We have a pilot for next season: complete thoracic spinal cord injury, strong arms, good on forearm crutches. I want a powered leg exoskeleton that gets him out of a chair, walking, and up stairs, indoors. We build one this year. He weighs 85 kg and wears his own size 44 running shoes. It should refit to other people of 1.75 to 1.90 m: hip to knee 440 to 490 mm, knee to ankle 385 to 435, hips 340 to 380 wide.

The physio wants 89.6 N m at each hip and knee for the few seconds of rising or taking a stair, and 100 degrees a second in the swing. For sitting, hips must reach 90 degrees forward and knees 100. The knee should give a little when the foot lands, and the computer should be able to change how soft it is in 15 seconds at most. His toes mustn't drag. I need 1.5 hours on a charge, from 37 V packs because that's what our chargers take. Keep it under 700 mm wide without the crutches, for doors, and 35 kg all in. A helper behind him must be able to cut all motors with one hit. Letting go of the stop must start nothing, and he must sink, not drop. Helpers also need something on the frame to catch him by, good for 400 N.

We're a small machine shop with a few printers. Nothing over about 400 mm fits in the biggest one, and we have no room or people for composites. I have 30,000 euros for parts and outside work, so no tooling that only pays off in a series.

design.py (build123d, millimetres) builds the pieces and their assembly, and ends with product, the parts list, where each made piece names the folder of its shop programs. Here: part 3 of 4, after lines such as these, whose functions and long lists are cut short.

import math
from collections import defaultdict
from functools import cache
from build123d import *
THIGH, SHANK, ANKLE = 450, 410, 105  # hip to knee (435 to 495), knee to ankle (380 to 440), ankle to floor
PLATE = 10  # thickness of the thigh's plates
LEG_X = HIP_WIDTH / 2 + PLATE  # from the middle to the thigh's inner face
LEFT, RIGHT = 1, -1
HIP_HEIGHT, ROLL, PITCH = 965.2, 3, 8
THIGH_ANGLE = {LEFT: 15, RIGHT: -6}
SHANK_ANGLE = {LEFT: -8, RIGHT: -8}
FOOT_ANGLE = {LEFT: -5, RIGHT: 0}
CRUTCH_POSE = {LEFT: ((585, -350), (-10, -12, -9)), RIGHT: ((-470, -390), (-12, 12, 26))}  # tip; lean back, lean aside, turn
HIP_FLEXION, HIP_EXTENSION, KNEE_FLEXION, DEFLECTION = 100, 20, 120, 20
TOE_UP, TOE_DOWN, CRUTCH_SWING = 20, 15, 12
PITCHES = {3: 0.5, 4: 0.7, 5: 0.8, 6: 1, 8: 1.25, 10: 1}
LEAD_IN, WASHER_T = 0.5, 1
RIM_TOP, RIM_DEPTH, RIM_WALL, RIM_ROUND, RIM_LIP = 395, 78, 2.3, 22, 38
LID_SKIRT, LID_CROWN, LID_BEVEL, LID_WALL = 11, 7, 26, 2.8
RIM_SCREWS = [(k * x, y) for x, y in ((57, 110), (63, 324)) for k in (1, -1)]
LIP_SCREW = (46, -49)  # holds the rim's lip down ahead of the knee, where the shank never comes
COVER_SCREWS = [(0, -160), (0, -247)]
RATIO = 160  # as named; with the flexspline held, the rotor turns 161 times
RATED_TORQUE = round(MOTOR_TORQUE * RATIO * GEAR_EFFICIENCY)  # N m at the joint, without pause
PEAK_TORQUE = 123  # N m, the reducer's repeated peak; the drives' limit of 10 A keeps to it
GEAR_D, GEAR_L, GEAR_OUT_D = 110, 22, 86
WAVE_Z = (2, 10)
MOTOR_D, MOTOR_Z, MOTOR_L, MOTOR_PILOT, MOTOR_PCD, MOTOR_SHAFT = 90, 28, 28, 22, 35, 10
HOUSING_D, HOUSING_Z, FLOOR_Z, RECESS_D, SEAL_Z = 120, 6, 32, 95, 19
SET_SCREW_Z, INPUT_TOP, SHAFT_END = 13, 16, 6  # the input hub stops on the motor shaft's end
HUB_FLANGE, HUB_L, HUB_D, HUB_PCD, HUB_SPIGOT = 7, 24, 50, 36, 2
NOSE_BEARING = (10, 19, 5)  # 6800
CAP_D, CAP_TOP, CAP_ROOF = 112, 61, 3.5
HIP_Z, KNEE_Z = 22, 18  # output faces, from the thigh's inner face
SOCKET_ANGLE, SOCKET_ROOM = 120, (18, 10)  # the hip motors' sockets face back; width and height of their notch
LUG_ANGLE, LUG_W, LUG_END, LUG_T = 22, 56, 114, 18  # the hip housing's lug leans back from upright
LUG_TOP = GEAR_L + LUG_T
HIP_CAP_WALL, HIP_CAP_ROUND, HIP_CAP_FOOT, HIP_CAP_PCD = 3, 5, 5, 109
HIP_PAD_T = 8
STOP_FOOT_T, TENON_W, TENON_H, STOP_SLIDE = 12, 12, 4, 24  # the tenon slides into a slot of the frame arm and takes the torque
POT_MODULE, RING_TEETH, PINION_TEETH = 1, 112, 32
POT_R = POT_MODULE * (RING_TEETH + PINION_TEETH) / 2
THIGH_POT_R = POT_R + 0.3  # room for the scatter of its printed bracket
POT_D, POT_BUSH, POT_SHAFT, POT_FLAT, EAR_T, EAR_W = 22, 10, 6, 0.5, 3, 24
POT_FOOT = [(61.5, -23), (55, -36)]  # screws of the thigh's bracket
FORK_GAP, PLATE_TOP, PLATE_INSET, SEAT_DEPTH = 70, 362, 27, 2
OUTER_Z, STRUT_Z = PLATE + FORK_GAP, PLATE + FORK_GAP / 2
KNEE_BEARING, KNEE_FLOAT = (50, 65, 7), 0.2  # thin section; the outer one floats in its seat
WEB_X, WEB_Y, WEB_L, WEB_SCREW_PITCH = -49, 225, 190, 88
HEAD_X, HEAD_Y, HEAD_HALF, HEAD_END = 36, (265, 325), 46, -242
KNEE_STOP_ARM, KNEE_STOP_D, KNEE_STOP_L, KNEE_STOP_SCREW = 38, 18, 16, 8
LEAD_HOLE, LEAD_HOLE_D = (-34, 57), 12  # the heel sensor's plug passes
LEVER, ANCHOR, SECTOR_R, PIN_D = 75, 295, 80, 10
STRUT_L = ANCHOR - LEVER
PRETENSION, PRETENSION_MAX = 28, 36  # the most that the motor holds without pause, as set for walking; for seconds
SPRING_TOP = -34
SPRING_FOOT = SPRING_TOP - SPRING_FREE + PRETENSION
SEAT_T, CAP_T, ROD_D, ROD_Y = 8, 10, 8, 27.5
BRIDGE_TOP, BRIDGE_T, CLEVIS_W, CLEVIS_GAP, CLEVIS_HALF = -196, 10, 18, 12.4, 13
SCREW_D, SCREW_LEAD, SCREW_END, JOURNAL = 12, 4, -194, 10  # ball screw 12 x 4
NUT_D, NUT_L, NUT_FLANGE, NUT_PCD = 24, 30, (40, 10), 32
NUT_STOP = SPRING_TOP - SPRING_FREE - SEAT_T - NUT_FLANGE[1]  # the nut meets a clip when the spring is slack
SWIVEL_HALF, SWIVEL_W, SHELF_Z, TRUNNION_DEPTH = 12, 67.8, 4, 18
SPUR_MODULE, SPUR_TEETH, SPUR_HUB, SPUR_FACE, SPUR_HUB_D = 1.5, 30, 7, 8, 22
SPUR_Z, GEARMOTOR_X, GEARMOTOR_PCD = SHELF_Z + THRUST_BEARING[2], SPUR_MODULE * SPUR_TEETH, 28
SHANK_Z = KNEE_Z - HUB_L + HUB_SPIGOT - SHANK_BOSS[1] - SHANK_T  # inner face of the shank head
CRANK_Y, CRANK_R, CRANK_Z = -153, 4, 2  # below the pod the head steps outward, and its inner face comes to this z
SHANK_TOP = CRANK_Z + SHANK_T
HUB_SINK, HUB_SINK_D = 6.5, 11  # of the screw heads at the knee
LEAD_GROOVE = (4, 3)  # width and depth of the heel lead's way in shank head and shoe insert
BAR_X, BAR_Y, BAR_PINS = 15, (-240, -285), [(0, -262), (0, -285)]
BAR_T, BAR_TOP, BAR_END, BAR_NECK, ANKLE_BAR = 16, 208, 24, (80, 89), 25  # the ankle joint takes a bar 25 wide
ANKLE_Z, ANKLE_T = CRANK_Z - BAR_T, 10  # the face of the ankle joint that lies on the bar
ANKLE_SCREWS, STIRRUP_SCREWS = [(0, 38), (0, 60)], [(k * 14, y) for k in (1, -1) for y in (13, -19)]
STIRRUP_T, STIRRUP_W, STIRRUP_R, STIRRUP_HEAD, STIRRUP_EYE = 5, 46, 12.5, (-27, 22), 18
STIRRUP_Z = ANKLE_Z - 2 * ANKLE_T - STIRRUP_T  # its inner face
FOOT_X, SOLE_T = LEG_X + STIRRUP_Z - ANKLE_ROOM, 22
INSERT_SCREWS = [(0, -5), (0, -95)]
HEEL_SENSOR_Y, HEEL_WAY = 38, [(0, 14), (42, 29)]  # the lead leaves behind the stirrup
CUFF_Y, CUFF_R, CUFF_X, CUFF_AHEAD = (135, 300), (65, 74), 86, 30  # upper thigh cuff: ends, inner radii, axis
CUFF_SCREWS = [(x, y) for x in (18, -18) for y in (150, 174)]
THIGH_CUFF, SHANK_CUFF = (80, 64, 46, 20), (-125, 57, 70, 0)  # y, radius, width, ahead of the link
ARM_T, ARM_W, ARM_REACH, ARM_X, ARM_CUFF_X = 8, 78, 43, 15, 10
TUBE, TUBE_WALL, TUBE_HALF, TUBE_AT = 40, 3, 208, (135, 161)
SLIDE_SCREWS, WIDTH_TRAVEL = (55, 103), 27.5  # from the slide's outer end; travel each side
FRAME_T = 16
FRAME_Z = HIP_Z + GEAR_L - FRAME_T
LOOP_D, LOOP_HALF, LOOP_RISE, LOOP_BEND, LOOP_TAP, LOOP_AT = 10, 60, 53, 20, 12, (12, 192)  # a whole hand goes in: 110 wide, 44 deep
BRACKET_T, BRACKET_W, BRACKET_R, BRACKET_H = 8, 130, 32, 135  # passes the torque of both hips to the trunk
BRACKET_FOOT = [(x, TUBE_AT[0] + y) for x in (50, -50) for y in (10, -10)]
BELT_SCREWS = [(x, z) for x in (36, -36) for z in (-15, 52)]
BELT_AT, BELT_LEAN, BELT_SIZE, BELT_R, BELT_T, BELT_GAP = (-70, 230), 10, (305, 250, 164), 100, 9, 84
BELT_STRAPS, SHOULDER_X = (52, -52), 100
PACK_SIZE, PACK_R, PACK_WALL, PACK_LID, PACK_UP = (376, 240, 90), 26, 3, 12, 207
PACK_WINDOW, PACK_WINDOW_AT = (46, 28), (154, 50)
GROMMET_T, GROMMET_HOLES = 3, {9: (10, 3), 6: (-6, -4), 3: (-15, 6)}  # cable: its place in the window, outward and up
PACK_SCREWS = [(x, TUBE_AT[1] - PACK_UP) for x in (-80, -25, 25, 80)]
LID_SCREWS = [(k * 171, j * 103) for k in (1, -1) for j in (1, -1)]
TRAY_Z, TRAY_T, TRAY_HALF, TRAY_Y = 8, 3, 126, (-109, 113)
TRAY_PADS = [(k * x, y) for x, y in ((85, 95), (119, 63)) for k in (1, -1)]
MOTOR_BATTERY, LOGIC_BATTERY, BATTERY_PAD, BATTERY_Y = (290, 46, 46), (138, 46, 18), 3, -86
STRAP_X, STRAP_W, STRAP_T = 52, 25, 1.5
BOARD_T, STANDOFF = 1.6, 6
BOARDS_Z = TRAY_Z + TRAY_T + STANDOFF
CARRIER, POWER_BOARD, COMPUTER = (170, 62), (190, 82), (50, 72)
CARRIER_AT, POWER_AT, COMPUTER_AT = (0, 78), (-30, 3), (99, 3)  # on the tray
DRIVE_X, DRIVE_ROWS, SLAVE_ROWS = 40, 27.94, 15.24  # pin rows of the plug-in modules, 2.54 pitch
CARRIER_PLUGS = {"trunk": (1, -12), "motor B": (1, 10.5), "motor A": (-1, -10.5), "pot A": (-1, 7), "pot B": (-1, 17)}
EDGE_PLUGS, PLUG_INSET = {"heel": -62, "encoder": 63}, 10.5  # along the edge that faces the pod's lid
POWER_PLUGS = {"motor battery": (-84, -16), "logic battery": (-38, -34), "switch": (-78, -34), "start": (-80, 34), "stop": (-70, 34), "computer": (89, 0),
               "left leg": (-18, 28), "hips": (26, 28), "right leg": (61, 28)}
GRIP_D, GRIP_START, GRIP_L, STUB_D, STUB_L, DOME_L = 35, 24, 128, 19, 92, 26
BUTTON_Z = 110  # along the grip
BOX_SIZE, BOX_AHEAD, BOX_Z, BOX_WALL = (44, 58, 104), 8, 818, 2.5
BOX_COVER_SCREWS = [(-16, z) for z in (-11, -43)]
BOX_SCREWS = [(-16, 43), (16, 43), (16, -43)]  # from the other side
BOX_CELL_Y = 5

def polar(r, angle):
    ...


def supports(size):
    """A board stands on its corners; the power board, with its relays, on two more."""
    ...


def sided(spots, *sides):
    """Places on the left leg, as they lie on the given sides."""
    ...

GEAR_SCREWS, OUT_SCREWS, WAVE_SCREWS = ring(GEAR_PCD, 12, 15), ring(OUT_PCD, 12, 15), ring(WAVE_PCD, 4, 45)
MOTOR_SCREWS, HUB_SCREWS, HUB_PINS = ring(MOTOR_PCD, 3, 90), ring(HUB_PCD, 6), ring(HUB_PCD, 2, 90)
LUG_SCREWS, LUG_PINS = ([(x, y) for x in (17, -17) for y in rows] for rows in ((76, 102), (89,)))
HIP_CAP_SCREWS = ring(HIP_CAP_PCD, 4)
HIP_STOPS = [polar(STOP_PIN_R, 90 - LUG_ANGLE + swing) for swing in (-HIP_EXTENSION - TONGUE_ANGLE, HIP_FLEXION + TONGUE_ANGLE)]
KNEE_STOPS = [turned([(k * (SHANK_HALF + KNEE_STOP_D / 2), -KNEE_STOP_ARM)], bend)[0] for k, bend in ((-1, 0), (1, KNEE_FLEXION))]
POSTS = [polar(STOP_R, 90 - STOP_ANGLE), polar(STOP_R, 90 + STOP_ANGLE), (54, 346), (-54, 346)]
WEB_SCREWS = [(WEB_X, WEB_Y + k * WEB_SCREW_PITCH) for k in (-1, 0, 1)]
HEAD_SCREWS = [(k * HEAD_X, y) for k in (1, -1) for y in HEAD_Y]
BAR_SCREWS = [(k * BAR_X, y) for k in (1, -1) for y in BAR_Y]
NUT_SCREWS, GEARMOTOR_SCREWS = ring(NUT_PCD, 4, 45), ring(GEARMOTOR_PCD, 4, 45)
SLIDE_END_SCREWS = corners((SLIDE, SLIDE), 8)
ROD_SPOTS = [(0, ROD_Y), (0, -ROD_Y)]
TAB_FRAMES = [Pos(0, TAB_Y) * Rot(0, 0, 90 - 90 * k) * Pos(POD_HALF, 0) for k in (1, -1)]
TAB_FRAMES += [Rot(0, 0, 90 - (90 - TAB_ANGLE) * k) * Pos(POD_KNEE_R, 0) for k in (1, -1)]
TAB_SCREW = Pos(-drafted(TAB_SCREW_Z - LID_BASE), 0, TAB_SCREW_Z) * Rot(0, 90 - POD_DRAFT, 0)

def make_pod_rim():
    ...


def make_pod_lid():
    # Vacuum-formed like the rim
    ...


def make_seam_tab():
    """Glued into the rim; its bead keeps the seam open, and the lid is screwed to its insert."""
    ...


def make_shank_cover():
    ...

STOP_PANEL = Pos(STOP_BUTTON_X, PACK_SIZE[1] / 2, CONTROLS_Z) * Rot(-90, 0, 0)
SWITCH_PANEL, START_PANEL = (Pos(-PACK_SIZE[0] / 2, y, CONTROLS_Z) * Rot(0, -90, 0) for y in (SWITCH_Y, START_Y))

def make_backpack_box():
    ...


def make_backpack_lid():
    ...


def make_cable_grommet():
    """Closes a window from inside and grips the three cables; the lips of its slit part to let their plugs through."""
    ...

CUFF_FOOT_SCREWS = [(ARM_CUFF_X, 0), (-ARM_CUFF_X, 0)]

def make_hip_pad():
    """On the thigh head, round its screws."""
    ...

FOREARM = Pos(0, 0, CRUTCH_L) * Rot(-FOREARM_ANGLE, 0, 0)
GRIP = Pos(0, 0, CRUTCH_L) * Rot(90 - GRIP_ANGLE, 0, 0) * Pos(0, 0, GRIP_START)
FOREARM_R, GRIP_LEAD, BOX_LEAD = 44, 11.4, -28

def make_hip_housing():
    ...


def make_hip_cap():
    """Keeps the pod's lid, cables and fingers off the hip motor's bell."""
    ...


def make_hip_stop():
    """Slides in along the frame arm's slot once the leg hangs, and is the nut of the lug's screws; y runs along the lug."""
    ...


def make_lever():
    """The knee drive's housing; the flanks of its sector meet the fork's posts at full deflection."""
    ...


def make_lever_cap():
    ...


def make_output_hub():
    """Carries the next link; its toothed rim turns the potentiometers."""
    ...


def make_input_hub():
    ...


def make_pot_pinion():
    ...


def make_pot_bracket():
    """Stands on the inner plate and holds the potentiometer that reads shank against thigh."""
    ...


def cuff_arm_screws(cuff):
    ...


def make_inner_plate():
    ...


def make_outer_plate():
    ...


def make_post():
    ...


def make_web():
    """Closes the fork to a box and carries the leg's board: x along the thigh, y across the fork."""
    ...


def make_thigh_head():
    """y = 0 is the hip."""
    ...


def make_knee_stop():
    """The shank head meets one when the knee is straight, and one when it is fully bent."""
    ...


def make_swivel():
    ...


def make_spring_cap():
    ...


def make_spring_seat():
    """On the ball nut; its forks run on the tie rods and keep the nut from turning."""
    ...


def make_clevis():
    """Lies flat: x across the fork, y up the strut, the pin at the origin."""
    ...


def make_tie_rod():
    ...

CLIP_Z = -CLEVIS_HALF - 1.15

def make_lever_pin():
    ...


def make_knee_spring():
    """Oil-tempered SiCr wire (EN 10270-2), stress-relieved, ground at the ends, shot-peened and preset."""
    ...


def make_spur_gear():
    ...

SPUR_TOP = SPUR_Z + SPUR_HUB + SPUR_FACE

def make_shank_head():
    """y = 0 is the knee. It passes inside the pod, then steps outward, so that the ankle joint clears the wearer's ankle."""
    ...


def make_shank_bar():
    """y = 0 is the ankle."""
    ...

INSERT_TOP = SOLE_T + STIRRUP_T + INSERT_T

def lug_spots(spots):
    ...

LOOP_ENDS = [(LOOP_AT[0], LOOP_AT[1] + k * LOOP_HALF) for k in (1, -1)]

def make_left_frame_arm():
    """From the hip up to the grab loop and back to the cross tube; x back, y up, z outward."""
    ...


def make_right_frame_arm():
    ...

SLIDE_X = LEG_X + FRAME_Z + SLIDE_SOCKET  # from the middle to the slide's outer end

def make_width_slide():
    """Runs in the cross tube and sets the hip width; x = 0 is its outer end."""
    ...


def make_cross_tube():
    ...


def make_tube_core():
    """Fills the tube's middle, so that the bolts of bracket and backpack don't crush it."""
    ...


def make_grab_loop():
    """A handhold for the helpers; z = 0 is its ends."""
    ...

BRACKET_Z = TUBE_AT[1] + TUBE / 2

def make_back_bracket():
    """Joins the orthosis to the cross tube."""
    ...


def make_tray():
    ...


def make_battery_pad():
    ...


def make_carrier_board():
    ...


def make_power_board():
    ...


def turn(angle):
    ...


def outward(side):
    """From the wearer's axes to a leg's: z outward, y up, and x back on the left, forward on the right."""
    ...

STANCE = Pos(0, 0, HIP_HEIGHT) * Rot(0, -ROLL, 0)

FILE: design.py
TRUNK = STANCE * Rot(PITCH, 0, 0)
BELT = TRUNK * Pos(0, *BELT_AT) * Rot(BELT_LEAN, 0, 0)
PACK = TRUNK * Plane((0, TUBE_AT[0] + TUBE / 2, PACK_UP), x_dir=(-1, 0, 0), z_dir=(0, 1, 0)).location
WEB = Plane((WEB_X + PLATE / 2, WEB_Y, STRUT_Z), x_dir=(0, 1, 0), z_dir=(-1, 0, 0)).location  # on the thigh
TRUNK_TIE = Pos(POSTS[-1][0] - 4.55, POSTS[-1][1], STRUT_Z - CARRIER_PLUGS["trunk"][1]) * Rot(45, 0, 0)  # crosswise round post and trunk
LEAD_TIE_Y = 66  # round shank bar, ankle joint and heel lead


def leg_frames(side):
    """The pelvis at the hip, the thigh at the knee, the shank at the knee and the foot at the ankle."""
    hip = STANCE * outward(side) * Pos(0, 0, LEG_X)
    thigh = hip * turn(-side * THIGH_ANGLE[side]) * Pos(0, -THIGH)
    shank = thigh * turn(side * (THIGH_ANGLE[side] - SHANK_ANGLE[side]))
    foot = shank * Pos(0, -SHANK) * turn(side * (SHANK_ANGLE[side] - FOOT_ANGLE[side]))
    return hip * turn(side * PITCH), thigh, shank, foot


def crutch_frame(side):
    (x, y), (back, aside, spin) = CRUTCH_POSE[side]
    lean = Rot(back, aside, spin)
    return Pos(x, y, 18 * math.sqrt(1 - Plane(lean).z_dir.Z ** 2)) * lean


# Where each copy goes, the body it moves with, and the order of assembly.
# Lengths, hip width and cuffs are set with their screws loose, and are no joints.

places, bodies, joins = defaultdict(list), defaultdict(list, pelvis=[]), []
joints, couples, followers, loops, stops, springs, drives, cables = [], [], [], [], [], [], [], []
UP, DOWN, OVER = (0, 0, 1), (0, 0, -1), Rot(180, 0, 0)
HERE = (Pos(0, 0, 0),)


def point(frame, *at):
    return [round(v, 3) for v in (frame * Pos(*at)).position]


def direction(frame, way):
    return [round(v, 6) for v in ((frame * Pos(*way)).position - frame.position).normalized()]


def on(spots, z, lie=Rot(0, 0, 0)):
    return [Pos(x, y, z) * lie for x, y in spots]


def copy(piece, body, place):
    places[piece].append(place)
    bodies[body].append(name := f"{piece}-{len(places[piece])}")
    return name


def last_copy(piece):
    return f"{piece}-{len(places[piece])}"


def put(steps, names, frame, way=UP, travel=130):
    steps.append({"put": names, "from": direction(frame, way), "travel": travel} if steps else {"put": names})
    return names


def fit(steps, piece, body, frame, spots=HERE, way=UP, travel=130, join=None):
    """Copies of one piece in one step; join is (the piece they are fixed to, how)."""
    names = put(steps, [copy(piece, body, frame * spot) for spot in spots], frame, way, travel)
    joins.extend([name, *join] for name in names if join)
    return names[0]


def fit_unit(steps, parts, frame, way=UP, travel=130):
    """The parts of one bought unit, each (piece, body, place)."""
    return put(steps, [copy(piece, body, frame * place) for piece, body, place in parts], frame, way, travel)


def screw(steps, piece, body, frame, spots, z, way=UP):
    """Screws whose heads bear at z and face the given way."""
    return fit(steps, piece, body, frame, on(spots, z) if way == UP else on(spots, z, OVER), way)


def washed_screw(steps, piece, body, frame, spots, z, way=UP, travel=130):
    """M5 screws on washers that bear at z."""
    for name, seat_z in (("Washer M5", z), (piece, z + way[2] * WASHER_T)):
        fit(steps, name, body, frame, on(spots, seat_z) if way == UP else on(spots, seat_z, OVER), way, travel)


def wind_on(steps, piece, body, place, *held):
    """A strap or cable tie that is drawn tight round the copies held."""
    name = copy(piece, body, place)
    steps.append({"put": [name], "in_place": "wound"})
    joins.extend([name, other, "tie"] for other in held)


def fit_group(steps, name, group, frame, way=UP, travel=200, then=None):
    """What is built aside. Taken out again, it would go travel along way, and then on by the second move."""
    steps.append({"group": name, "steps": group})
    moves = [[round(v, 3) for v in (frame * Pos(move)).position - frame.position] for move in (Vector(way) * travel, Vector(then or way))]
    steps.append({"put": ["@" + name], **({"path": moves} if then else {"from": direction(frame, way), "travel": travel})})


def hinge(name, parent, child, frame, at=(0, 0, 0), axis=UP, **more):
    joints.append({"name": name, "type": "hinge", "on": parent, "moves": child, "at": point(frame, *at), "axis": direction(frame, axis), **more})


def angle_between(frame, other):
    x = (frame.inverse() * other * Pos(1, 0, 0)).position - (frame.inverse() * other).position
    return math.degrees(math.atan2(x.Y, x.X))


def potentiometer(steps, name, body, frame, toward, hub, hub_frame, joint, axis):
    """A potentiometer at the given angle round a drive, with its pinion in mesh with the output hub."""
    face = frame * Pos(*polar(POT_R if joint else THIGH_POT_R, toward), HOUSING_Z + EAR_T) * turn(toward + 90)
    phase = (180 / PINION_TEETH + (toward - angle_between(frame, hub_frame)) * RING_TEETH / PINION_TEETH) % (360 / PINION_TEETH)
    wheel = face * Pos(0, 0, -HOUSING_Z - EAR_T - HUB_FLANGE) * turn(phase - 90)
    fit_unit(steps, [("Potentiometer case", body, Pos(0, 0, 0)), ("Potentiometer shaft", name, turn(phase - 90))], face)
    fit(steps, "Thin nut M10x1", body, face, on([(0, 0)], -EAR_T, OVER), DOWN)
    pinion = fit(steps, "Pot pinion", name, wheel, way=DOWN)
    fit(steps, "Set screw M3x8", name, wheel, [Pos(POT_SHAFT / 2 - POT_FLAT + 8, 0, HUB_FLANGE / 2) * Rot(0, 90, 0)], (1, 0, 0))
    hinge(name, body, name, face, axis=axis)
    if joint:
        couples.append({"follows": name, "drive": joint, "ratio": -RING_TEETH / PINION_TEETH, "between": [pinion, hub]})
    else:
        followers.append({"joint": name, "between": [pinion, hub], "pushed": True})


def drive_unit(joint, housing, body, frame, driven, link_frame, axis, socket):
    """Motor, reducer and output hub in a housing. frame is the housing's, link_frame the driven link's; both lie on the output face."""
    steps, rotor, motor = [], joint + " rotor", frame * turn(socket)
    case = fit(steps, housing, body, frame)
    fit(steps, "Shaft seal", body, frame, on([(0, 0)], SEAL_Z), DOWN, join=(case, "press"))
    stator, bell = fit_unit(steps, [("Motor stator", body, turn(socket)), ("Motor rotor", rotor, turn(0))], frame)
    screw(steps, "Cap screw M5x12", body, motor, MOTOR_SCREWS, GEAR_L, DOWN)
    fit(steps, "Input hub", rotor, frame, way=DOWN)
    fit(steps, "Set screw M4x10", rotor, frame, [Pos(MOTOR_SHAFT / 2 + 9, 0, SET_SCREW_Z) * Rot(0, 90, 0)], (1, 0, 0))
    fit(steps, "Housing O-ring", body, frame, on([(0, 0)], GEAR_L - 0.5), DOWN)
    _, output, wave = fit_unit(steps, [("Flexspline", body, turn(0)), ("Circular spline", driven, frame.inverse() * link_frame), ("Wave generator", rotor, turn(0))], frame, DOWN)
    if housing == "Lever":
        fit(steps, "Lever cap", body, frame)
        screw(steps, "Cap screw M4x45", body, frame, GEAR_SCREWS, CAP_TOP - 4.5)
    else:
        screw(steps, "Cap screw M4x30", body, frame, GEAR_SCREWS, LUG_TOP)
        fit(steps, "Hip cap", body, frame)
        screw(steps, "Cap screw M3x12", body, frame, HIP_CAP_SCREWS, LUG_TOP + HIP_CAP_FOOT)
    screw(steps, "Button screw M3x12", rotor, frame, WAVE_SCREWS, WAVE_Z[0], DOWN)
    nose = Pos(0, 0, -NOSE_BEARING[2])
    fit_unit(steps, [("Nose bearing inner ring", rotor, nose), ("Nose bearing outer ring", driven, nose)], frame, DOWN)
    fit(steps, "Hub O-ring", driven, frame, on([(0, 0)], 0.5), DOWN)
    hub = fit(steps, "Output hub", driven, link_frame, way=DOWN)
    screw(steps, "Cap screw M4x10", driven, link_frame, OUT_SCREWS, 4.3 - HUB_FLANGE, DOWN)
    fit(steps, "Dowel 5x16", driven, link_frame, on(HUB_PINS, -HUB_L - 7), DOWN, join=(hub, "press"))
    potentiometer(steps, joint + " pot", body, frame, -90, hub, link_frame, joint, axis)
    hinge(rotor, body, rotor, frame, (0, 0, MOTOR_Z), axis)
    couples.append({"follows": rotor, "drive": joint, "ratio": RATIO, "between": [wave, output], "unit": True})
    drives.append({"joint": joint, "by": [stator, bell], "rated": RATED_TORQUE, "peak": PEAK_TORQUE, "speed": 117, "brake": False})
    return steps, case, hub


def spring_strut(name, thigh):
    """Swivel, ball screw, spring and cage between the thigh's anchor and the lever's pin."""
    steps, frame = [], thigh * Pos(0, ANCHOR, STRUT_Z) * Rot(-90, 0, 0)
    swivel, cage, nut, spindle, shaft = (f"{name} {part}" for part in ("swivel", "spring cage", "ball nut", "ball screw", "pretension shaft"))
    seat_z, motor = SPRING_FOOT - SEAT_T, frame * Pos(GEARMOTOR_X, 0, SHELF_Z)
    screw_name, nut_name = fit_unit(steps, [("Ball screw", spindle, Pos(0, 0, 0)), ("Ball nut", nut, Pos(0, 0, seat_z))], frame)
    clip = fit(steps, "Pin clip", spindle, frame, on([(0, 0)], NUT_STOP - 1), (-1, 0, 0), 30)
    fit(steps, "Spring seat", nut, frame, on([(0, 0)], seat_z), travel=220)
    screw(steps, "Cap screw M4x16", nut, frame, NUT_SCREWS, seat_z - NUT_FLANGE[1], DOWN)
    spring = fit(steps, "Knee spring", nut, frame, on([(0, 0)], SPRING_FOOT), travel=220)
    fork = []
    fit(fork, "Clevis", cage, frame, [Plane((0, 0, -STRUT_L), x_dir=(0, 1, 0), z_dir=(1, 0, 0)).location])
    fit(fork, "Tie rod", cage, frame, on(ROD_SPOTS, BRIDGE_TOP))
    fit_group(steps, cage, fork, frame, DOWN)
    cap = fit(steps, "Spring cap", cage, frame, on([(0, 0)], SPRING_TOP))
    fit(steps, "Bush 12x14x12", cage, frame, on([(0, 0)], SPRING_TOP + CAP_T), join=(cap, "press"))
    fit(steps, "Lock nut M6", cage, frame, on(ROD_SPOTS, SPRING_TOP + CAP_T))
    head = []
    block_name = fit(head, "Swivel", swivel, frame)
    fit(head, "Bush 10x12x9", swivel, frame, on([(0, 0)], -SWIVEL_HALF, OVER), DOWN, join=(block_name, "press"))
    for k in (1, -1):
        fit(head, "Trunnion pin", swivel, frame, [Pos(0, k * (SWIVEL_W / 2 - TRUNNION_DEPTH), 0) * Rot(-90 * k, 0, 0)], (0, k, 0), join=(block_name, "press"))
    mesh = turn(180 + 180 / SPUR_TEETH - 14 * 360 / SPUR_TEETH)
    gearmotor, motor_shaft = fit_unit(head, [("Pretension motor", swivel, turn(0)), ("Pretension motor shaft", shaft, mesh)], motor, DOWN)
    screw(head, "Cap screw M3x10", swivel, motor, GEARMOTOR_SCREWS, SWIVEL_HALF - SHELF_Z - 3.2)
    fit_group(steps, swivel, head, frame)
    fit_unit(steps, [("Thrust bearing race", swivel, Pos(0, 0, SHELF_Z)), ("Thrust bearing washer", spindle, Pos(0, 0, SHELF_Z + 6))], frame)
    set_screw = Pos(JOURNAL / 2 + 5, 0, SPUR_Z + SPUR_HUB / 2) * Rot(0, 90, 0)
    wheel = fit(steps, "Spur gear", spindle, frame, on([(0, 0)], SPUR_Z))
    fit(steps, "Set screw M4x6", spindle, frame, [set_screw], (1, 0, 0), 12)
    for z in (SPUR_TOP, SPUR_TOP + 5):
        fit(steps, "Thin nut M10x1", spindle, frame, on([(0, 0)], z))
    pinion = fit(steps, "Spur gear", shaft, frame * Pos(GEARMOTOR_X, 0, 0) * mesh, on([(0, 0)], SPUR_Z))
    fit(steps, "Set screw M4x6", shaft, frame * Pos(GEARMOTOR_X, 0, 0) * mesh, [set_screw], (1, 0, 0))
    pretension = f"{name} pretension"
    hinge(swivel, f"{name} thigh", swivel, frame, axis=(0, 1, 0))
    joints.append({"name": cage, "type": "slide", "on": swivel, "moves": cage, "at": point(frame, 0, 0, SPRING_TOP), "axis": direction(frame, DOWN), "range": [0, 6]})
    joints.append({"name": pretension, "type": "slide", "on": swivel, "moves": nut, "at": point(frame, 0, 0, seat_z), "axis": direction(frame, UP),
                   "range": [-PRETENSION, PRETENSION_MAX - PRETENSION]})
    stops.append({"joint": pretension, "at": -PRETENSION, "between": [nut_name, clip]})
    stops.append({"joint": pretension, "at": PRETENSION_MAX - PRETENSION, "between": [nut_name, screw_name]})
    hinge(spindle, swivel, spindle, frame)
    hinge(shaft, swivel, shaft, motor)
    loops.append({"between": [cage, f"{name} lever"], "at": point(thigh, 0, LEVER, STRUT_Z), "axis": direction(thigh, UP)})
    couples.append({"follows": spindle, "drive": pretension, "ratio": -360 / SCREW_LEAD, "between": [screw_name, nut_name], "unit": True})
    couples.append({"follows": shaft, "drive": spindle, "ratio": -1, "between": [pinion, wheel]})
    springs.append({"copy": spring, "from": [nut, point(frame, 0, 0, SPRING_FOOT)], "to": [cage, point(frame, 0, 0, SPRING_TOP)]})
    drives.append({"joint": pretension, "by": [gearmotor, motor_shaft], "rated": 3100, "peak": 4700, "speed": 4, "brake": False})
    return steps


def mount_board(steps, piece, body, frame, size):
    """A board on its standoffs; frame lies on the face that carries it."""
    fit(steps, "Standoff", body, frame, on(supports(size), 0))
    board = fit(steps, piece, body, frame, on([(0, 0)], STANDOFF))
    screw(steps, "Cap screw M3x6", body, frame, supports(size), STANDOFF + BOARD_T)
    if piece == "Carrier board":
        fit(steps, "Servo drive", body, frame, on([(DRIVE_X, 0), (-DRIVE_X, 0)], STANDOFF + BOARD_T), join=(board, "solder"))
        fit(steps, "Slave computer", body, frame, on([(0, 0)], STANDOFF + BOARD_T), join=(board, "solder"))


def leg_cuff(steps, kind, cuff, body, frame, side, face, arm_screw):
    """A bought cuff on its arm; face is the link's inner face."""
    y, r, _, ahead = cuff
    group, foot = [], frame * Pos(-side * ahead, y, face - ARM_T) * turn(90 - 90 * side)
    buckle = Pos(0, 0, -r - 2) * Rot(0, 180, 0) * Pos(0, 0, r)
    fit_unit(group, [*[(f"{kind} {part}", body, turn(0)) for part in ("cuff", "cuff foot", "cuff strap")], (f"{kind} cuff buckle", body, buckle)], foot)
    fit(group, "Cuff arm", body, frame, on([(0, y)], face - ARM_T))
    screw(group, "Countersunk screw M5x16", body, foot, CUFF_FOOT_SCREWS, ARM_T)
    fit_group(steps, f"{body} cuff", group, frame, DOWN)
    screw(steps, arm_screw, body, frame, cuff_arm_screws(cuff), face - ARM_T, DOWN)


def knee_bearing(steps, name, journal, body, frame, z, way):
    """Pressed on a journal of the knee drive; its outer ring is a push fit in the fork, which opens without a puller."""
    _, inner = fit_unit(steps, [("Knee bearing outer ring", f"{name} thigh", Pos(0, 0, z)), ("Knee bearing inner ring", body, Pos(0, 0, z))], frame, way)
    joins.append([inner, journal, "press"])

def build_foot(name, side, shank, foot):
    steps, body, upright = [], f"{name} foot", outward(side).inverse()
    shoe = foot * Pos(0, -ANKLE, FOOT_X - LEG_X) * upright
    fit(steps, f"{name.title()} stirrup", body, shoe)
    insert = fit(steps, "Shoe insert", body, shoe)
    screw(steps, "Countersunk screw M4x10", body, shoe, INSERT_SCREWS, INSERT_TOP)
    fit(steps, "Heel sensor", body, shoe, on([(0, HEEL_SENSOR_Y)], INSERT_TOP), join=(insert, "glue"))
    upper, lower = fit_unit(steps, [("Ankle joint", f"{name} shank", foot.inverse() * shank * Pos(0, -SHANK, ANKLE_Z)),
                                    (f"{name.title()} ankle rocker", body, Pos(0, 0, ANKLE_Z))], foot)
    screw(steps, "Countersunk screw M5x12", body, foot, STIRRUP_SCREWS, STIRRUP_Z, DOWN)
    lift = FOOT_ANGLE[side] - SHANK_ANGLE[side]
    hinge(f"{name} ankle", f"{name} shank", body, foot, (0, 0, ANKLE_Z - ANKLE_T), (0, 0, -side), range=[-TOE_DOWN - lift, TOE_UP - lift], holds_by=[upper, lower],
          after={f"{name} hip": 25, f"{name} knee": 45})
    stops.extend({"joint": f"{name} ankle", "at": end - lift, "between": [upper, lower]} for end in (-TOE_DOWN, TOE_UP))
    return steps, shoe * Pos(side * STIRRUP_T / 2, 0)


def build_leg(name, side):
    pelvis, thigh, shank, foot = leg_frames(side)
    steps, upper, lever, lower = [], f"{name} thigh", f"{name} lever", f"{name} shank"
    forward, backward, front = (0, 0, -side), (0, 0, side), -side
    bent, swung = THIGH_ANGLE[side] - SHANK_ANGLE[side], THIGH_ANGLE[side] + PITCH

    # The fork's inner half
    plate = fit(steps, "Inner plate", upper, thigh)
    fit(steps, "Bush 10x12x9", upper, thigh, on([(0, ANCHOR)], PLATE), join=(plate, "press"))
    fit(steps, "Dowel 8x18", upper, thigh, on([(0, y) for y in HEAD_Y], -9), DOWN, join=(plate, "press"))
    posts = put(steps, [copy("Post", upper, thigh * spot) for spot in on(POSTS, PLATE - SEAT_DEPTH)], thigh)
    web = thigh * WEB
    fit(steps, "Web", upper, web, way=(0, -1, 0))
    screw(steps, "Countersunk screw M6x20", upper, thigh, POSTS + WEB_SCREWS, 0, DOWN)
    mount_board(steps, "Carrier board", upper, web * Pos(0, 0, PLATE), CARRIER)

    # Knee drive and spring strut are pinned together, then laid in
    knee, arm, hub = drive_unit(f"{name} knee", "Lever", lever, thigh * Pos(0, 0, KNEE_Z), lower, shank * Pos(0, 0, KNEE_Z), backward, 0)
    fit(knee, "Bush 10x12x9", lever, thigh, on([(0, LEVER)], KNEE_Z + FLOOR_Z), join=(arm, "press"))
    knee_bearing(knee, name, hub, lower, thigh, PLATE - KNEE_BEARING[2], DOWN)
    knee_bearing(knee, name, last_copy("Lever cap"), lever, thigh, OUTER_Z, UP)
    fit_group(knee, f"{name} strut", spring_strut(name, thigh), thigh, (0, 1, 0), 60)
    fit(knee, "Lever pin", f"{name} spring cage", thigh, on([(0, LEVER)], STRUT_Z))
    fit(knee, "Pin clip", f"{name} spring cage", thigh, [Pos(0, LEVER, STRUT_Z + CLIP_Z) * turn(-90)], (0, 1, 0), 12)
    fit_group(steps, f"{name} knee unit", knee, thigh)
    pot = []
    bracket = fit(pot, "Pot bracket", upper, thigh)
    fit(pot, "Insert M3", upper, thigh, on(POT_FOOT, PLATE, OVER), DOWN, join=(bracket, "press"))
    potentiometer(pot, f"{name} thigh pot", upper, thigh * Pos(0, 0, KNEE_Z), 0, hub, shank, None, backward)
    fit_group(steps, f"{name} thigh sensor", pot, thigh, (1, 0, 0))
    screw(steps, "Cap screw M3x12", upper, thigh, POT_FOOT, 3.5, DOWN)

    # The fork is closed
    lid = []
    outer = fit(lid, "Outer plate", upper, thigh)
    fit(lid, "Bush 10x12x9", upper, thigh, on([(0, ANCHOR)], OUTER_Z, OVER), DOWN, join=(outer, "press"))
    fit_group(steps, f"{name} outer plate", lid, thigh)
    screw(steps, "Countersunk screw M6x20", upper, thigh, POSTS + WEB_SCREWS, OUTER_Z + PLATE)
    wind_on(steps, "Trunk tie", upper, thigh * TRUNK_TIE, posts[-1])
    shell = []
    rim = fit(shell, "Pod rim", upper, thigh)
    for frame in TAB_FRAMES:
        tab = fit(shell, "Seam tab", upper, thigh * frame, way=(-1, 0, 0), travel=30, join=(rim, "glue"))
        fit(shell, "Insert M3", upper, thigh * frame * TAB_SCREW, on([(0, 0)], -LID_WALL), travel=30, join=(tab, "press"))
    fit_group(steps, f"{name} pod rim", shell, thigh, DOWN)
    screw(steps, "Button screw M4x12", upper, thigh, RIM_SCREWS + sided([LIP_SCREW], front), -RIM_WALL, DOWN)
    knee_stops = put(steps, [copy("Knee stop", upper, thigh * spot) for spot in on(sided(KNEE_STOPS, side), -KNEE_STOP_L)], thigh, DOWN)
    screw(steps, "Button screw M8x25", upper, thigh, sided(KNEE_STOPS, side), -KNEE_STOP_L, DOWN)

    # Shank and foot
    head = fit(steps, "Shank head", lower, shank, way=DOWN)
    screw(steps, "Cap screw M6x20", lower, shank, HUB_SCREWS, SHANK_Z + HUB_SINK, DOWN)
    fit(steps, "Dowel 8x18", lower, shank, on(BAR_PINS, CRANK_Z - 9), DOWN, join=(head, "press"))
    bar = fit(steps, "Shank bar", lower, shank, on([(0, -SHANK)], ANKLE_Z), DOWN)
    screw(steps, "Button screw M6x30", lower, shank, BAR_SCREWS, ANKLE_Z, DOWN)
    ankle, shoe = build_foot(name, side, shank, foot)
    fit_group(steps, f"{name} foot", ankle, shank, DOWN)
    screw(steps, "Countersunk screw M6x25", lower, shank * Pos(0, -SHANK), ANKLE_SCREWS, ANKLE_Z - ANKLE_T, DOWN)
    wind_on(steps, "Lead tie", lower, shank * Pos(0, LEAD_TIE_Y - SHANK, ANKLE_Z + (BAR_T - ANKLE_T) / 2) * Rot(90, 0, 0), bar)
    # The wearer's trainer is laced over foot, insert and stirrup together; with no foot in it, it is slack
    trainer = [copy(part, f"{name} foot", shoe) for part in ("Trainer sole", "Trainer upper", "Trainer tongue", "Trainer toe bumper")]
    steps.append({"put": trainer, "in_place": "tied"})
    fit(steps, "Shank cover", lower, shank)
    screw(steps, "Cap screw M4x12", lower, shank, COVER_SCREWS, SHANK_TOP + 4)

    # The hip drive, then the cuffs
    hip, housing = thigh * Pos(0, THIGH), pelvis * Pos(0, 0, HIP_Z) * turn(-side * LUG_ANGLE)
    top = []
    link = fit(top, "Thigh head", upper, hip, on([(0, 0)], -PLATE))
    pins = [fit(top, "Hip stop pin", upper, hip, on([spot], -PLATE), join=(link, "press")) for spot in sided(HIP_STOPS, side)]
    fit_group(steps, f"{name} thigh head", top, hip, DOWN)
    screw(steps, "Button screw M6x20", upper, thigh, HEAD_SCREWS, -PLATE, DOWN)
    hip_unit, _, _ = drive_unit(f"{name} hip", "Hip housing", "pelvis", housing, upper, hip * Pos(0, 0, HIP_Z), forward, side * SOCKET_ANGLE)
    fit_group(steps, f"{name} hip unit", hip_unit, thigh, UP, 12, (0, 200, 0))
    screw(steps, "Button screw M6x20", upper, hip, HUB_SCREWS, -PLATE, DOWN)
    fit(steps, "Hip pad", upper, hip, on([(0, 0)], -PLATE - HIP_PAD_T), DOWN, join=(link, "glue"))
    leg_cuff(steps, "Thigh", THIGH_CUFF, upper, thigh, side, 0, "Button screw M5x16")  # the tips stay in the plate, under the spring seat
    leg_cuff(steps, "Shank", SHANK_CUFF, lower, shank, side, SHANK_Z, "Button screw M5x20")
    limb = thigh * Pos(front * CUFF_AHEAD, 0, CUFF_X - LEG_X) * outward(side).inverse()
    cuff = fit(steps, f"{name.title()} cuff shell", upper, limb, way=(-side, 0, 0))
    washed_screw(steps, "Cap screw M5x20", upper, thigh, CUFF_SCREWS, -12, DOWN, 220)
    fit(steps, "Thigh wrap", upper, limb, travel=200, join=(cuff, "glue"))  # by self-adhesive hook tape, from which it peels
    for piece in ("Lower cuff strap", "Upper cuff strap"):
        steps.append({"put": [strap := copy(piece, upper, limb)], "in_place": "threaded"})
        joins.append([strap, cuff, "tie"])  # looped round the bar beside each slot and shut by its own hook tape

    # The wearer moves the crutch aside for a high step. The spring centres the lever, and the load deflects it
    hinge(f"{name} hip", "pelvis", upper, hip, (0, 0, HIP_Z), forward, range=[-HIP_EXTENSION - swung, HIP_FLEXION - swung],
          after={f"{name} crutch": CRUTCH_SWING})
    hinge(f"{name} deflection", upper, lever, thigh, (0, 0, STRUT_Z), backward, range=[-DEFLECTION, DEFLECTION], holds_by="load",
          after={f"{name} knee": max(DEFLECTION + 2 - bent, 0)})
    hinge(f"{name} knee", lever, lower, thigh, (0, 0, KNEE_Z), backward, range=[-bent, KNEE_FLEXION - bent])
    stops.extend({"joint": f"{name} knee", "at": end - bent, "between": [head, stop]} for end, stop in zip((0, KNEE_FLEXION), knee_stops))
    stops.extend({"joint": f"{name} deflection", "at": k * side * DEFLECTION, "between": [arm, post]} for k, post in zip((-1, 1), posts))
    return steps, housing, thigh, dict(zip(pins, (-HIP_EXTENSION - swung, HIP_FLEXION - swung)))


def build_crutch(name, side):
    steps, body, frame = [], f"{name} crutch", crutch_frame(side)
    grip, box = frame * GRIP, frame * Pos(0, 0, BOX_Z)
    tube, _, tip, _ = fit_unit(steps, [("Crutch tube", body, turn(0)), ("Crutch leg", body, turn(0)), ("Crutch tip", "pelvis", turn(0)), ("Forearm cuff", body, FOREARM)], frame)
    hinge(body, "pelvis", body, Pos(point(frame, 0, 0, 24)), axis=(0.8, side * 0.6, 0), range=[0, CRUTCH_SWING], flexes=tip, holds_by="hand")
    handle = fit(steps, "Grip", body, grip, join=(tube, "glue"))
    for k in (1, -1):
        fit(steps, "Grip button", body, grip, [Pos(k * (GRIP_D / 2 + 2), 0, BUTTON_Z) * Rot(0, 90 * k, 0)], (k, 0, 0), join=(handle, "glue"))
    lamp = []
    dome = fit(lamp, "Dome", body, grip, on([(0, 0)], GRIP_L))
    fit(lamp, "State lamp", body, grip, on([(0, 0)], GRIP_L - 6), DOWN, join=(dome, "glue"))
    fit_group(steps, f"{name} crutch lamp", lamp, grip)
    joins.append([dome, handle, "glue"])
    halves = ((1, "Crutch box half", "Crutch cell", BOX_SCREWS), (-1, "Crutch box cover", "Crutch radio", BOX_COVER_SCREWS))
    for k, half, part, _ in halves:
        group = []
        shell = fit(group, half, body, box)
        fit(group, part, body, box, [Pos(k * (BOX_SIZE[0] / 2 - BOX_WALL - 2.5), BOX_CELL_Y, 0)], (-k, 0, 0), join=(shell, "glue"))
        if part == "Crutch cell":
            fit(group, "Charging socket", body, box, [Pos(0, BOX_LEAD, -BOX_SIZE[2] / 2)], (-1, 0, 0), join=(shell, "glue"))
        fit_group(steps, f"{name} {part.lower()} half", group, box, (k, 0, 0))
        joins.append([shell, tube, "clamp"])
    for k, _, _, heads in halves:
        fit(steps, "Tapping screw 2.9x16", body, box, [Pos(k * 6, y, z) * Rot(0, 90 * k, 0) for y, z in heads], (k, 0, 0))
    return steps, [tip, *bodies[body]]


def build_backpack(steps):
    box = fit(steps, "Backpack box", "pelvis", PACK)
    fit(steps, "Insert M4", "pelvis", PACK, on(LID_SCREWS, PACK_SIZE[2] - PACK_LID), join=(box, "press"))
    tray, top = fit(steps, "Tray", "pelvis", PACK, on([(0, 0)], TRAY_Z)), TRAY_Z + TRAY_T
    screw(steps, "Cap screw M5x60", "pelvis", PACK, PACK_SCREWS, top)
    fit(steps, "Button screw M4x12", "pelvis", PACK, on(TRAY_PADS, 0, OVER), DOWN, 30)
    fit(steps, "Lock nut M5", "pelvis", PACK, on(PACK_SCREWS, -TUBE, OVER), DOWN, 20)
    fit(steps, "Cable grommet", "pelvis", PACK, [Pos(k * PACK_WINDOW_AT[0], PACK_WINDOW_AT[1], PACK_WALL + GROMMET_T / 2) * Rot(0, 90 - 90 * k, 0) for k in (1, -1)],
        join=(box, "glue"))
    for piece, size, at in (("Power board", POWER_BOARD, POWER_AT), ("Carrier board", CARRIER, CARRIER_AT), ("Main computer", COMPUTER, COMPUTER_AT)):
        mount_board(steps, piece, "pelvis", PACK * Pos(*at, top), size)
    fit(steps, "Battery pad", "pelvis", PACK, on([(0, BATTERY_Y)], top), join=(tray, "glue"))
    batteries = [fit(steps, "Motor battery", "pelvis", PACK, on([(0, BATTERY_Y)], top + BATTERY_PAD, turn(180))),
                 fit(steps, "Logic battery", "pelvis", PACK, on([(0, BATTERY_Y)], top + BATTERY_PAD + MOTOR_BATTERY[2], turn(180)))]
    for k in (1, -1):
        wind_on(steps, "Battery strap", "pelvis", PACK * Pos(k * STRAP_X, BATTERY_Y, TRAY_Z), tray, *batteries)
    panel = PACK * STOP_PANEL
    fit_unit(steps, [("Stop button", "pelvis", turn(0)), ("Stop button head", "pelvis", turn(0))], panel)
    fit(steps, "Stop button nut", "pelvis", panel, on([(0, 0)], -PACK_WALL - 4), DOWN, 40)
    fit(steps, "Stop button contacts", "pelvis", panel, way=DOWN, travel=40)
    fit(steps, "Main switch", "pelvis", PACK * SWITCH_PANEL, join=(box, "snap"))
    fit(steps, "Start button", "pelvis", PACK * START_PANEL, join=(box, "glue"))
    fit(steps, "Backpack lid", "pelvis", PACK)
    screw(steps, "Button screw M4x12", "pelvis", PACK, LID_SCREWS, PACK_SIZE[2] - PACK_LID + 4)


def build():
    order, tube = [], TRUNK * Pos(0, *TUBE_AT)
    fit(order, "Cross tube", "pelvis", tube)
    fit(order, "Tube core", "pelvis", tube, way=(1, 0, 0), travel=320)
    for name, side in (("left", LEFT), ("right", RIGHT)):
        frame = TRUNK * outward(side) * Pos(0, 0, LEG_X + FRAME_Z)
        slide = tube * turn(90 - 90 * side) * Pos(SLIDE_X, 0, 0)
        fit(order, "Width slide", "pelvis", slide, way=(1, 0, 0))
        fit(order, "Washer M8", "pelvis", slide, on([(-x, 0) for x in SLIDE_SCREWS], -TUBE / 2, OVER), DOWN)
        screw(order, "Cap screw M8x20", "pelvis", slide, [(-x, 0) for x in SLIDE_SCREWS], -TUBE / 2 - 1.6, DOWN)
        arm = fit(order, f"{name.title()} frame arm", "pelvis", frame)
        screw(order, "Cap screw M6x20", "pelvis", frame, [(side * (TUBE_AT[0] + x), TUBE_AT[1] + y) for x, y in SLIDE_END_SCREWS], FRAME_T)
        fit(order, "Grab loop", "pelvis", frame, on([(side * LOOP_AT[0], LOOP_AT[1])], FRAME_T - 4))
        screw(order, "Cap screw M6x20", "pelvis", frame, [(side * x, y) for x, y in LOOP_ENDS], 0, DOWN)
        fit(order, "Dowel 8x18", "pelvis", frame, on([(side * x, y) for x, y in lug_spots(LUG_PINS)], FRAME_T - 10), join=(arm, "press"))
        leg, housing, thigh, hip_ends = build_leg(name, side)
        fit_group(order, f"{name} leg", leg, frame, travel=320)
        stop = []
        tongue = fit(stop, "Hip stop", "pelvis", housing, on([(0, 0)], -HIP_Z))
        fit_group(order, f"{name} hip stop", stop, housing, (0, 1, 0), STOP_SLIDE, (0, 0, -80))
        screw(order, "Cap screw M6x45", "pelvis", housing, LUG_SCREWS, LUG_TOP)
        stops.extend({"joint": f"{name} hip", "at": end, "between": [tongue, pin]} for pin, end in hip_ends.items())
        fit(order, "Pod lid", f"{name} thigh", thigh)
        for tab in TAB_FRAMES:
            fit(order, "Button screw M3x8", f"{name} thigh", thigh * tab * TAB_SCREW, travel=30)
    fit(order, "Back bracket", "pelvis", TRUNK)
    screw(order, "Cap screw M5x55", "pelvis", TRUNK, BRACKET_FOOT, BRACKET_Z + BRACKET_T)
    screw(order, "Lock nut M5", "pelvis", TRUNK, BRACKET_FOOT, BRACKET_Z - TUBE, DOWN)
    front = Pos(0, -BELT_SIZE[1] / 2, 0) * Rot(90, 0, 0)
    orthosis = [("Belt", turn(0)), *[("Belt buckle", front * Pos(0, z, 0)) for z in BELT_STRAPS], ("Belt tail", front * Pos(-52, BELT_STRAPS[1], 10)),
                *[("Shoulder strap", Pos(k * SHOULDER_X, 0, 0)) for k in (1, -1)]]
    fit_unit(order, [(piece, "pelvis", place) for piece, place in orthosis], BELT, (0, -1, 0.4), 400)
    washed_screw(order, "Button screw M5x16", "pelvis", BELT * Rot(90, 0, 0), BELT_SCREWS, -BELT_SIZE[1] / 2 - BRACKET_T, DOWN, 30)
    build_backpack(order)
    crutches = []
    for name, side in (("left", LEFT), ("right", RIGHT)):
        steps, copies = build_crutch(name, side)
        fit_group(order, f"{name} crutch", steps, STANCE, (side, -1, 0), 400)
        crutches += copies
    return order, crutches


# Wiring
#
# Motor rail: battery 37 V 5 Ah, 30 A fuse and two relays in series on the power board, then three trunks of 15 A, each with its fuse.
#   Above 46 V a chopper puts the motors' braking energy into a resistor.
# Logic rail: battery 7.4 V 4 Ah, 3 A fuse, diode and main switch, then a 5 V 2 A converter for the main computer, carriers and relays.
# The stop button's two contacts lie in series with all relay coils: it cuts all six drives, and the computers stay on. Releasing it
#   starts nothing: that takes the start button and the main computer's consent, and the rail is then charged through a resistor first.
# There are no brakes. While the drives are cut, a relay lays resistors across the rail, and the motors let the wearer down slowly.
# The main computer reads both batteries, the rail and the stop circuit; it warns of a low battery by the buzzer and the crutches' lamps.
#   Both batteries are taken out to be charged.
# Main switch, stop button and start button have three unlike plugs.
# Each trunk carries 37 V, 5 V, their returns and the CAN pair, which a TVS array guards at each carrier's socket.
# Each motor lead carries three phases on two contacts each, the Hall sensors, which go to drive and slave computer, and the thermistor.
#   hip carrier:  drive A, pot A: left hip (motor lead 6 mm, sensor lead 3 mm); drive B, pot B: right hip
#   leg carriers: drive A: knee motor (6 mm); drive B: pretension motor (4 mm); encoder input: a branch of that lead (2.5 mm);
#                 pot A: lever against shank, pot B: shank against thigh (3 mm); heel input: force sensor (2.5 mm)
# At each start the ball nut is run to its clip at low current, where the spring is slack, and the encoder counts from there.
# The drives give 5 A, and are limited to 10 A at peak. Each crutch has its own cell and sends its buttons by radio.

TRUNK_D, MOTOR_LEAD, SMALL_LEAD, SENSOR_LEAD, HEEL_LEAD = 9, 6, 4, 3, 2.5


def cable(d, *runs):
    """Each run is a body, its frame, and the points that the cable passes there; it leaves and arrives along its end legs."""
    spots = [(body, Vector(point(frame, *at))) for body, frame, *points in runs for at in points]
    legs = [(b - a) for (_, a), (_, b) in zip(spots, spots[1:])]
    ways = [legs[0], *[a.normalized() * b.length + b.normalized() * a.length for a, b in zip(legs, legs[1:])], legs[-1]]
    cables.append({"d": d, "finish": "black rubber",
                   "through": [[body, [round(v, 2) for v in at], [round(v, 4) for v in way.normalized()]] for (body, at), way in zip(spots, ways)]})


def carrier_plug(body, frame, name, lead=8):
    """The way into a socket of a carrier; frame lies on the board's underside."""
    end, y = CARRIER_PLUGS[name]
    return body, frame, (end * (CARRIER[0] / 2 + lead), y, BOARD_T + 4), (end * (CARRIER[0] / 2 - 1), y, BOARD_T + 4)


def power_plug(name, lead=8):
    x, y = POWER_PLUGS[name]
    return "pelvis", PACK * Pos(*POWER_AT, BOARDS_Z), (x, y, BOARD_T + 9 + lead), (x, y, BOARD_T + 9)


def back(run):
    return *run[:2], *reversed(run[2:])


def wire_backpack():
    hips, pack = PACK * Pos(*CARRIER_AT, BOARDS_Z), ("pelvis", PACK)
    cable(MOTOR_LEAD, (*pack, (-155, BATTERY_Y, 37), (-159, BATTERY_Y, 37), (-176, -66, 42), (-160, -42, 56), (-130, -20, 58)), power_plug("motor battery"))
    cable(SMALL_LEAD, (*pack, (-79, BATTERY_Y, 69), (-84, BATTERY_Y, 69), (-98, -70, 68), (-90, -48, 64), (-73, -34, 53)), power_plug("logic battery"))
    cable(SENSOR_LEAD, ("pelvis", PACK * STOP_PANEL, (0, 0, -32), (0, 0, -38)), (*pack, (-72, 62, 52), (-90, 44, 47)), power_plug("stop"))
    cable(SENSOR_LEAD, ("pelvis", PACK * SWITCH_PANEL, (0, 0, -20), (0, 0, -25)), (*pack, (-140, -22, 46), (-116, -30, 45)), power_plug("switch"))
    cable(SENSOR_LEAD, ("pelvis", PACK * START_PANEL, (0, 0, -14), (0, 0, -20)), (*pack, (-144, 22, 52), (-117, 33, 47)), power_plug("start"))
    cable(MOTOR_LEAD, (*pack, (COMPUTER_AT[0], -18, 25), (COMPUTER_AT[0], -18, 35), (79, -8, 57)), power_plug("computer"))
    cable(MOTOR_LEAD, back(power_plug("hips")), (*pack, (2, 48, 53), (36, 68, 55), (90, 66, 60), (114, 66, 42)), carrier_plug("pelvis", hips, "trunk"))


def wire_leg(name, side):
    """Backward is +x of a leg's frames on the left, -x on the right."""
    pelvis, thigh, shank, foot = leg_frames(side)
    upper, lever, lower = (f"{name} thigh", thigh), (f"{name} lever", thigh), (f"{name} shank", shank)
    board, hips = thigh * WEB * Pos(0, 0, PLATE + STANDOFF), PACK * Pos(*CARRIER_AT, BOARDS_Z)
    aft = lambda *points: [(side * x, y, z) for x, y, z in points]
    pack, trunk, hip = ("pelvis", PACK), ("pelvis", TRUNK), ("pelvis", pelvis)
    outboard = lambda *points: [(-side * x, y, z) for x, y, z in points]
    window = lambda d, *heights: outboard(*[(PACK_WINDOW_AT[0] + GROMMET_HOLES[d][0], PACK_WINDOW_AT[1] + GROMMET_HOLES[d][1], z) for z in heights])
    pot_top, socket_z = HOUSING_Z + EAR_T + 23, MOTOR_Z + 9

    over = [(-76, 36, 64), (-130, 48, 62)] if side == LEFT else [(58, 36, 64), (128, 48, 62)]
    inside = [(70, 392, 76), (24, 370, 84), (-24, 370, 80), (-56, 364, 64)] if side == LEFT else [(-78, 400, 62), (-67, 364, 56)]
    cable(TRUNK_D, back(power_plug(f"{name} leg")), (*pack, *over, *window(TRUNK_D, 28, 8, -4)),
          (*trunk, *aft((180, 122, 250), (222, 106, 222), (242, 108, 160), (246, 152, 110), (250, 222, 78), (254, 250, 36), (258, 200, 0))),
          (*upper, *aft((100, 440, 66)), *inside, point(TRUNK_TIE, -7.05, 0, 0)), carrier_plug(upper[0], board, "trunk", 12))

    letter, housing = "A" if side == LEFT else "B", pelvis * Pos(0, 0, HIP_Z) * turn(-side * LUG_ANGLE)
    cable(MOTOR_LEAD, ("pelvis", housing * turn(side * SOCKET_ANGLE), (0, -60, socket_z), (0, -65, socket_z)),
          (*hip, *aft((82, 34, 59), (76, 90, 62), (62, 138, 52), (62, 150, 24), (92, 200, -10), (130, 246, -32))),
          (*pack, *window(MOTOR_LEAD, -4, 2, 8), *outboard((138, 54, 28), (114, 67 if side == LEFT else 84, 24))), carrier_plug("pelvis", hips, f"motor {letter}"))
    home = [(-132, 68, 22), (-112, 84, 22)] if side == LEFT else [(132, 68, 28), (112, 88, 42), (60, 100, 42), (-60, 104, 39), (-96, 106, 34), (-103, 98, 25)]
    cable(SENSOR_LEAD, ("pelvis", housing, (0, -POT_R - 5, pot_top), (0, -POT_R - 5, pot_top + 4), *aft((14, -72, 46), (52, -48, 48), (68, 0, 48), (66, 44, 46))),
          (*hip, *aft((72, 88, 52), (54, 136, 50), (54, 148, 24), (84, 200, -10), (122, 256, -26))),
          (*pack, *window(SENSOR_LEAD, -4, 2, 8), *home), carrier_plug("pelvis", hips, f"pot {letter}"))

    cable(MOTOR_LEAD, (*lever, (0, -60, KNEE_Z + socket_z), (0, -64, KNEE_Z + socket_z), (-24, -81, 58)), (*upper, (-68, -52, 60), (-82, 10, 60), (-74, 90, 58)),
          carrier_plug(upper[0], board, "motor A"))
    cable(SENSOR_LEAD, (*lever, (0, -POT_R - 5, KNEE_Z + pot_top), (0, -POT_R - 5, KNEE_Z + pot_top + 3), (-11, -75, 64), (-36, -66, 56)),
          (*upper, (-70, -36, 48), (-80, 20, 46), (-74, 90, 42)), carrier_plug(upper[0], board, "pot A"))
    cable(SENSOR_LEAD, (*upper, (THIGH_POT_R + 5, 0, KNEE_Z + pot_top), (THIGH_POT_R + 5, 0, KNEE_Z + pot_top + 5), (74, -16, 69), (48, -54, 72), (0, -72, 72), (-52, -50, 72),
                        (-74, 0, 68), (-76, 50, 46), (-70, 105, 32)), carrier_plug(upper[0], board, "pot B"))
    end = ANCHOR + SHELF_Z - 113
    fork = [(0, 334, 14), (-30, 333, 16)]
    cable(SMALL_LEAD, (f"{name} swivel", thigh, (GEARMOTOR_X, end, STRUT_Z), (GEARMOTOR_X, end - 4, STRUT_Z)),
          (*upper, (58, 168, 46), (71, 186, 48), (72, 240, 48), (74, 288, 36), (68, 318, 20), (42, 331, 14), *fork, (-55, 332, 26)), carrier_plug(upper[0], board, "motor B", 12))
    edge_plug = lambda plug: (upper[0], board, *[(EDGE_PLUGS[plug], -CARRIER[1] / 2 - out, BOARD_T + 3) for out in (4, -1)])
    cable(HEEL_LEAD, (*upper, *fork, (-62, 328, 18), (-78, 312, 40), (-77, 302, 78), (-71, 294, 89)), edge_plug("encoder"))

    shoe = foot * Pos(0, -ANKLE, FOOT_X - LEG_X) * outward(side).inverse()
    (x, y), sunk, edge = HEEL_WAY[1], LEAD_GROOVE[1] / 2, ANKLE_Z + BAR_T / 2
    in_insert = [(share * x, HEEL_WAY[0][1] + share * (y - HEEL_WAY[0][1]), INSERT_TOP - HEEL_LEAD / 2) for share in (0, 0.7, 0.8)]
    cable(HEEL_LEAD, (f"{name} foot", shoe, *aft(*in_insert, (x, y, 40), (x, y, 60), (x + 1, y + 1, 84))),
          (*lower, *aft((35, 8 - SHANK, -34), (28, 34 - SHANK, -16), (15, 56 - SHANK, edge), (14, LEAD_TIE_Y - SHANK, edge), (18.5, 78 - SHANK, edge), (25.5, 94 - SHANK, edge),
                        (25.5, -262, edge), (25.5, -232, -14), (18, -208, -18), (4, -188, SHANK_Z + sunk)),
           *[(0, y, SHANK_Z + sunk) for y in (-174, -166, -150, -60, -44)], (0, -26, SHANK_Z - 2.5)),
          (*upper, (-3, 0, -24), (-22, 28, -24), (-31, 44, -22), (-34, 55, -12), (*LEAD_HOLE, -2), (*LEAD_HOLE, PLATE), (-40, 67, 19), (-60, 98, 20), (-80, 134, 28),
           (-78, 150, 56), (-76, 152, 78), (-70, 158, 89)), edge_plug("heel"))

    grip, box = (f"{name} crutch", crutch_frame(side) * GRIP), (f"{name} crutch", crutch_frame(side) * Pos(0, 0, BOX_Z))
    cable(1, (*grip, (5.5, 0, BUTTON_Z + 3), (-5.5, 0, BUTTON_Z + 3)))
    cable(1, (*grip, (-5.5, 3, BUTTON_Z), (-4.5, 3, BUTTON_Z), (-1.5, 1.5, BUTTON_Z + 4), (-1.25, 0, GRIP_L - 10)))
    cable(1, (*box, (0, BOX_LEAD, -34), (0, BOX_LEAD, -31), (-9, -20, -26), (-16, -6, -24), (-17, 0, -20), (-17, 0, -17)))
    for y in (0, 4):
        cable(1, (*box, (17, y, 15.5), (17, y, 19), (14, -9, 24 + y), (0, -16, 25 + y), (-14, -9, 24 + y), (-17, y, 20), (-17, y, 17)))
    slack = [(-14, -16, 92), (-19, -2, 108), (-19, 20, 114), (-19, 34, 100), (-19, 22, 78), (-17, -6, 70), (-6, -25, 68)]  # a loop beside the tube
    cable(HEEL_LEAD, (*grip, (5.5, -3, BUTTON_Z - 1), (1, -8, BUTTON_Z - 6), *[(0, -GRIP_LEAD, z) for z in (98, 90, 56, 24, 17)], (0, -20, 7)),
          (*box, *slack, (0, BOX_LEAD, 57), (0, BOX_LEAD, 52), (0, BOX_LEAD, 36), (0, BOX_LEAD, 16), (-8, -25, 1), (-16, -11, 0), (-17, -4, 0)))


# Pieces

MOTOR = "flat brushless outer-rotor motor 90 mm, 36 V, 0.56 N m, 3120 rpm, Hall sensors, thermistor"
REDUCER = "strain wave reducer, short hat unit 25, 160 to 1, with crossed roller bearing"
POT = "three-turn wirewound potentiometer 22 mm, 10k, shaft with flat"
THIN_BEARING = "sealed deep groove ball bearing 61810-2RS C3, 50 x 65 x 7"
BALL_SCREW = "ground ball screw and nut 12 x 4, collar, shank and ends made to order, 8.8 kN"
THRUST_UNIT = "banded thrust ball bearing, 10 x 24 x 9, greased"
GEAR_MOTOR = "brushless planetary gear motor 36 mm, 36 V, 60 rpm, 2.5 N m, 4 briefly, encoder, ball bearings for 200 N across the shaft"
ANKLE_UNIT = "one-sided orthotic ankle joint with spring cartridges, for bars of 25 mm"
THIGH_CUFF_UNIT, SHANK_CUFF_UNIT = "padded orthotic leg cuff, 128 mm", "padded orthotic leg cuff, 114 mm"
ORTHOSIS = "lumbar orthosis with shoulder straps"  # with a rigid back plate that is tapped for the bracket
TRAINER = "running shoe, size 44"
CRUTCH = "adjustable forearm crutch with flexible tip"
STOP_UNIT = "latching mushroom stop switch for a 16 mm hole, head 30, two normally closed contacts, 3 A"


def made(folder, material, finish, **more):
    return {"folder": folder, "material": material, "finish": finish, **more}


def bought(what, material, finish, grams, **more):
    return {"bought": what, "material": material, "finish": finish, "grams": grams, **more}


def thread(d, start, end, male=False, pitch=None):
    return {"male": male, "d": d, "pitch": pitch or PITCHES[d], "from": list(start), "to": list(end)}


def tapped(d, spots, z0, z1):
    return [thread(d, (x, y, z0), (x, y, z1)) for x, y in spots]


def stride(seconds, left, right, **more):
    """One frame of the gait; each leg as (thigh forward, knee bent, knee deflected)."""
    move = dict(more)
    for name, side, (swing, bend, give) in (("left", LEFT, left), ("right", RIGHT, right)):
        level = bend - swing
        move[f"{name} hip"] = swing - THIGH_ANGLE[side]
        move[f"{name} knee"] = bend - give - THIGH_ANGLE[side] + SHANK_ANGLE[side]
        move[f"{name} deflection"] = give
        move[f"{name} ankle"] = max(-TOE_DOWN, min(TOE_UP, level)) - FOOT_ANGLE[side] + SHANK_ANGLE[side]
    return {"move": move, "seconds": seconds}


if __name__ == "__main__":
    order, crutches = build()
    wire_backpack()
    wire_leg("left", LEFT)
    wire_leg("right", RIGHT)
    assembly = Compound(children=[
        *[at * make_cross_tube() for at in places["Cross tube"]],  # Cross tube
        *[at * make_tube_core() for at in places["Tube core"]],  # Tube core
        *[at * make_width_slide() for at in places["Width slide"]],  # Width slide
        *[at * make_left_frame_arm() for at in places["Left frame arm"]],  # Left frame arm
        *[at * make_right_frame_arm() for at in places["Right frame arm"]],  # Right frame arm
        *[at * make_grab_loop() for at in places["Grab loop"]],  # Grab loop
        *[at * make_back_bracket() for at in places["Back bracket"]],  # Back bracket
        *[at * make_backpack_box() for at in places["Backpack box"]],  # Backpack box
        *[at * make_backpack_lid() for at in places["Backpack lid"]],  # Backpack lid
        *[at * make_tray() for at in places["Tray"]],  # Tray
        *[at * make_battery_pad() for at in places["Battery pad"]],  # Battery pad
        *[at * make_cable_grommet() for at in places["Cable grommet"]],  # Cable grommet
        *[at * make_power_board() for at in places["Power board"]],  # Power board
        *[at * make_carrier_board() for at in places["Carrier board"]],  # Carrier board
        *[at * make_hip_housing() for at in places["Hip housing"]],  # Hip housing
        *[at * make_hip_cap() for at in places["Hip cap"]],  # Hip cap
        *[at * make_hip_stop() for at in places["Hip stop"]],  # Hip stop
        *[at * make_hip_pad() for at in places["Hip pad"]],  # Hip pad
        *[at * make_lever() for at in places["Lever"]],  # Lever
        *[at * make_lever_cap() for at in places["Lever cap"]],  # Lever cap
        *[at * make_input_hub() for at in places["Input hub"]],  # Input hub
        *[at * make_output_hub() for at in places["Output hub"]],  # Output hub
        *[at * make_pot_pinion() for at in places["Pot pinion"]],  # Pot pinion
        *[at * make_pot_bracket() for at in places["Pot bracket"]],  # Pot bracket
        *[at * make_thigh_head() for at in places["Thigh head"]],  # Thigh head
        *[at * make_inner_plate() for at in places["Inner plate"]],  # Inner plate
        *[at * make_outer_plate() for at in places["Outer plate"]],  # Outer plate
        *[at * make_web() for at in places["Web"]],  # Web
        *[at * make_post() for at in places["Post"]],  # Post
        *[at * make_knee_stop() for at in places["Knee stop"]],  # Knee stop
        *[at * make_swivel() for at in places["Swivel"]],  # Swivel
        *[at * make_spring_cap() for at in places["Spring cap"]],  # Spring cap
        *[at * make_spring_seat() for at in places["Spring seat"]],  # Spring seat

        *[at * make_clevis() for at in places["Clevis"]],  # Clevis
        *[at * make_tie_rod() for at in places["Tie rod"]],  # Tie rod
        *[at * make_lever_pin() for at in places["Lever pin"]],  # Lever pin
        *[at * make_knee_spring() for at in places["Knee spring"]],  # Knee spring
        *[at * make_spur_gear() for at in places["Spur gear"]],  # Spur gear
        *[at * make_pod_rim() for at in places["Pod rim"]],  # Pod rim
        *[at * make_pod_lid() for at in places["Pod lid"]],  # Pod lid
        *[at * make_seam_tab() for at in places["Seam tab"]],  # Seam tab
        *[at * make_shank_head() for at in places["Shank head"]],  # Shank head
        *[at * make_shank_bar() for at in places["Shank bar"]],  # Shank bar
        *[at * make_shank_cover() for at in places["Shank cover"]],  # Shank cover
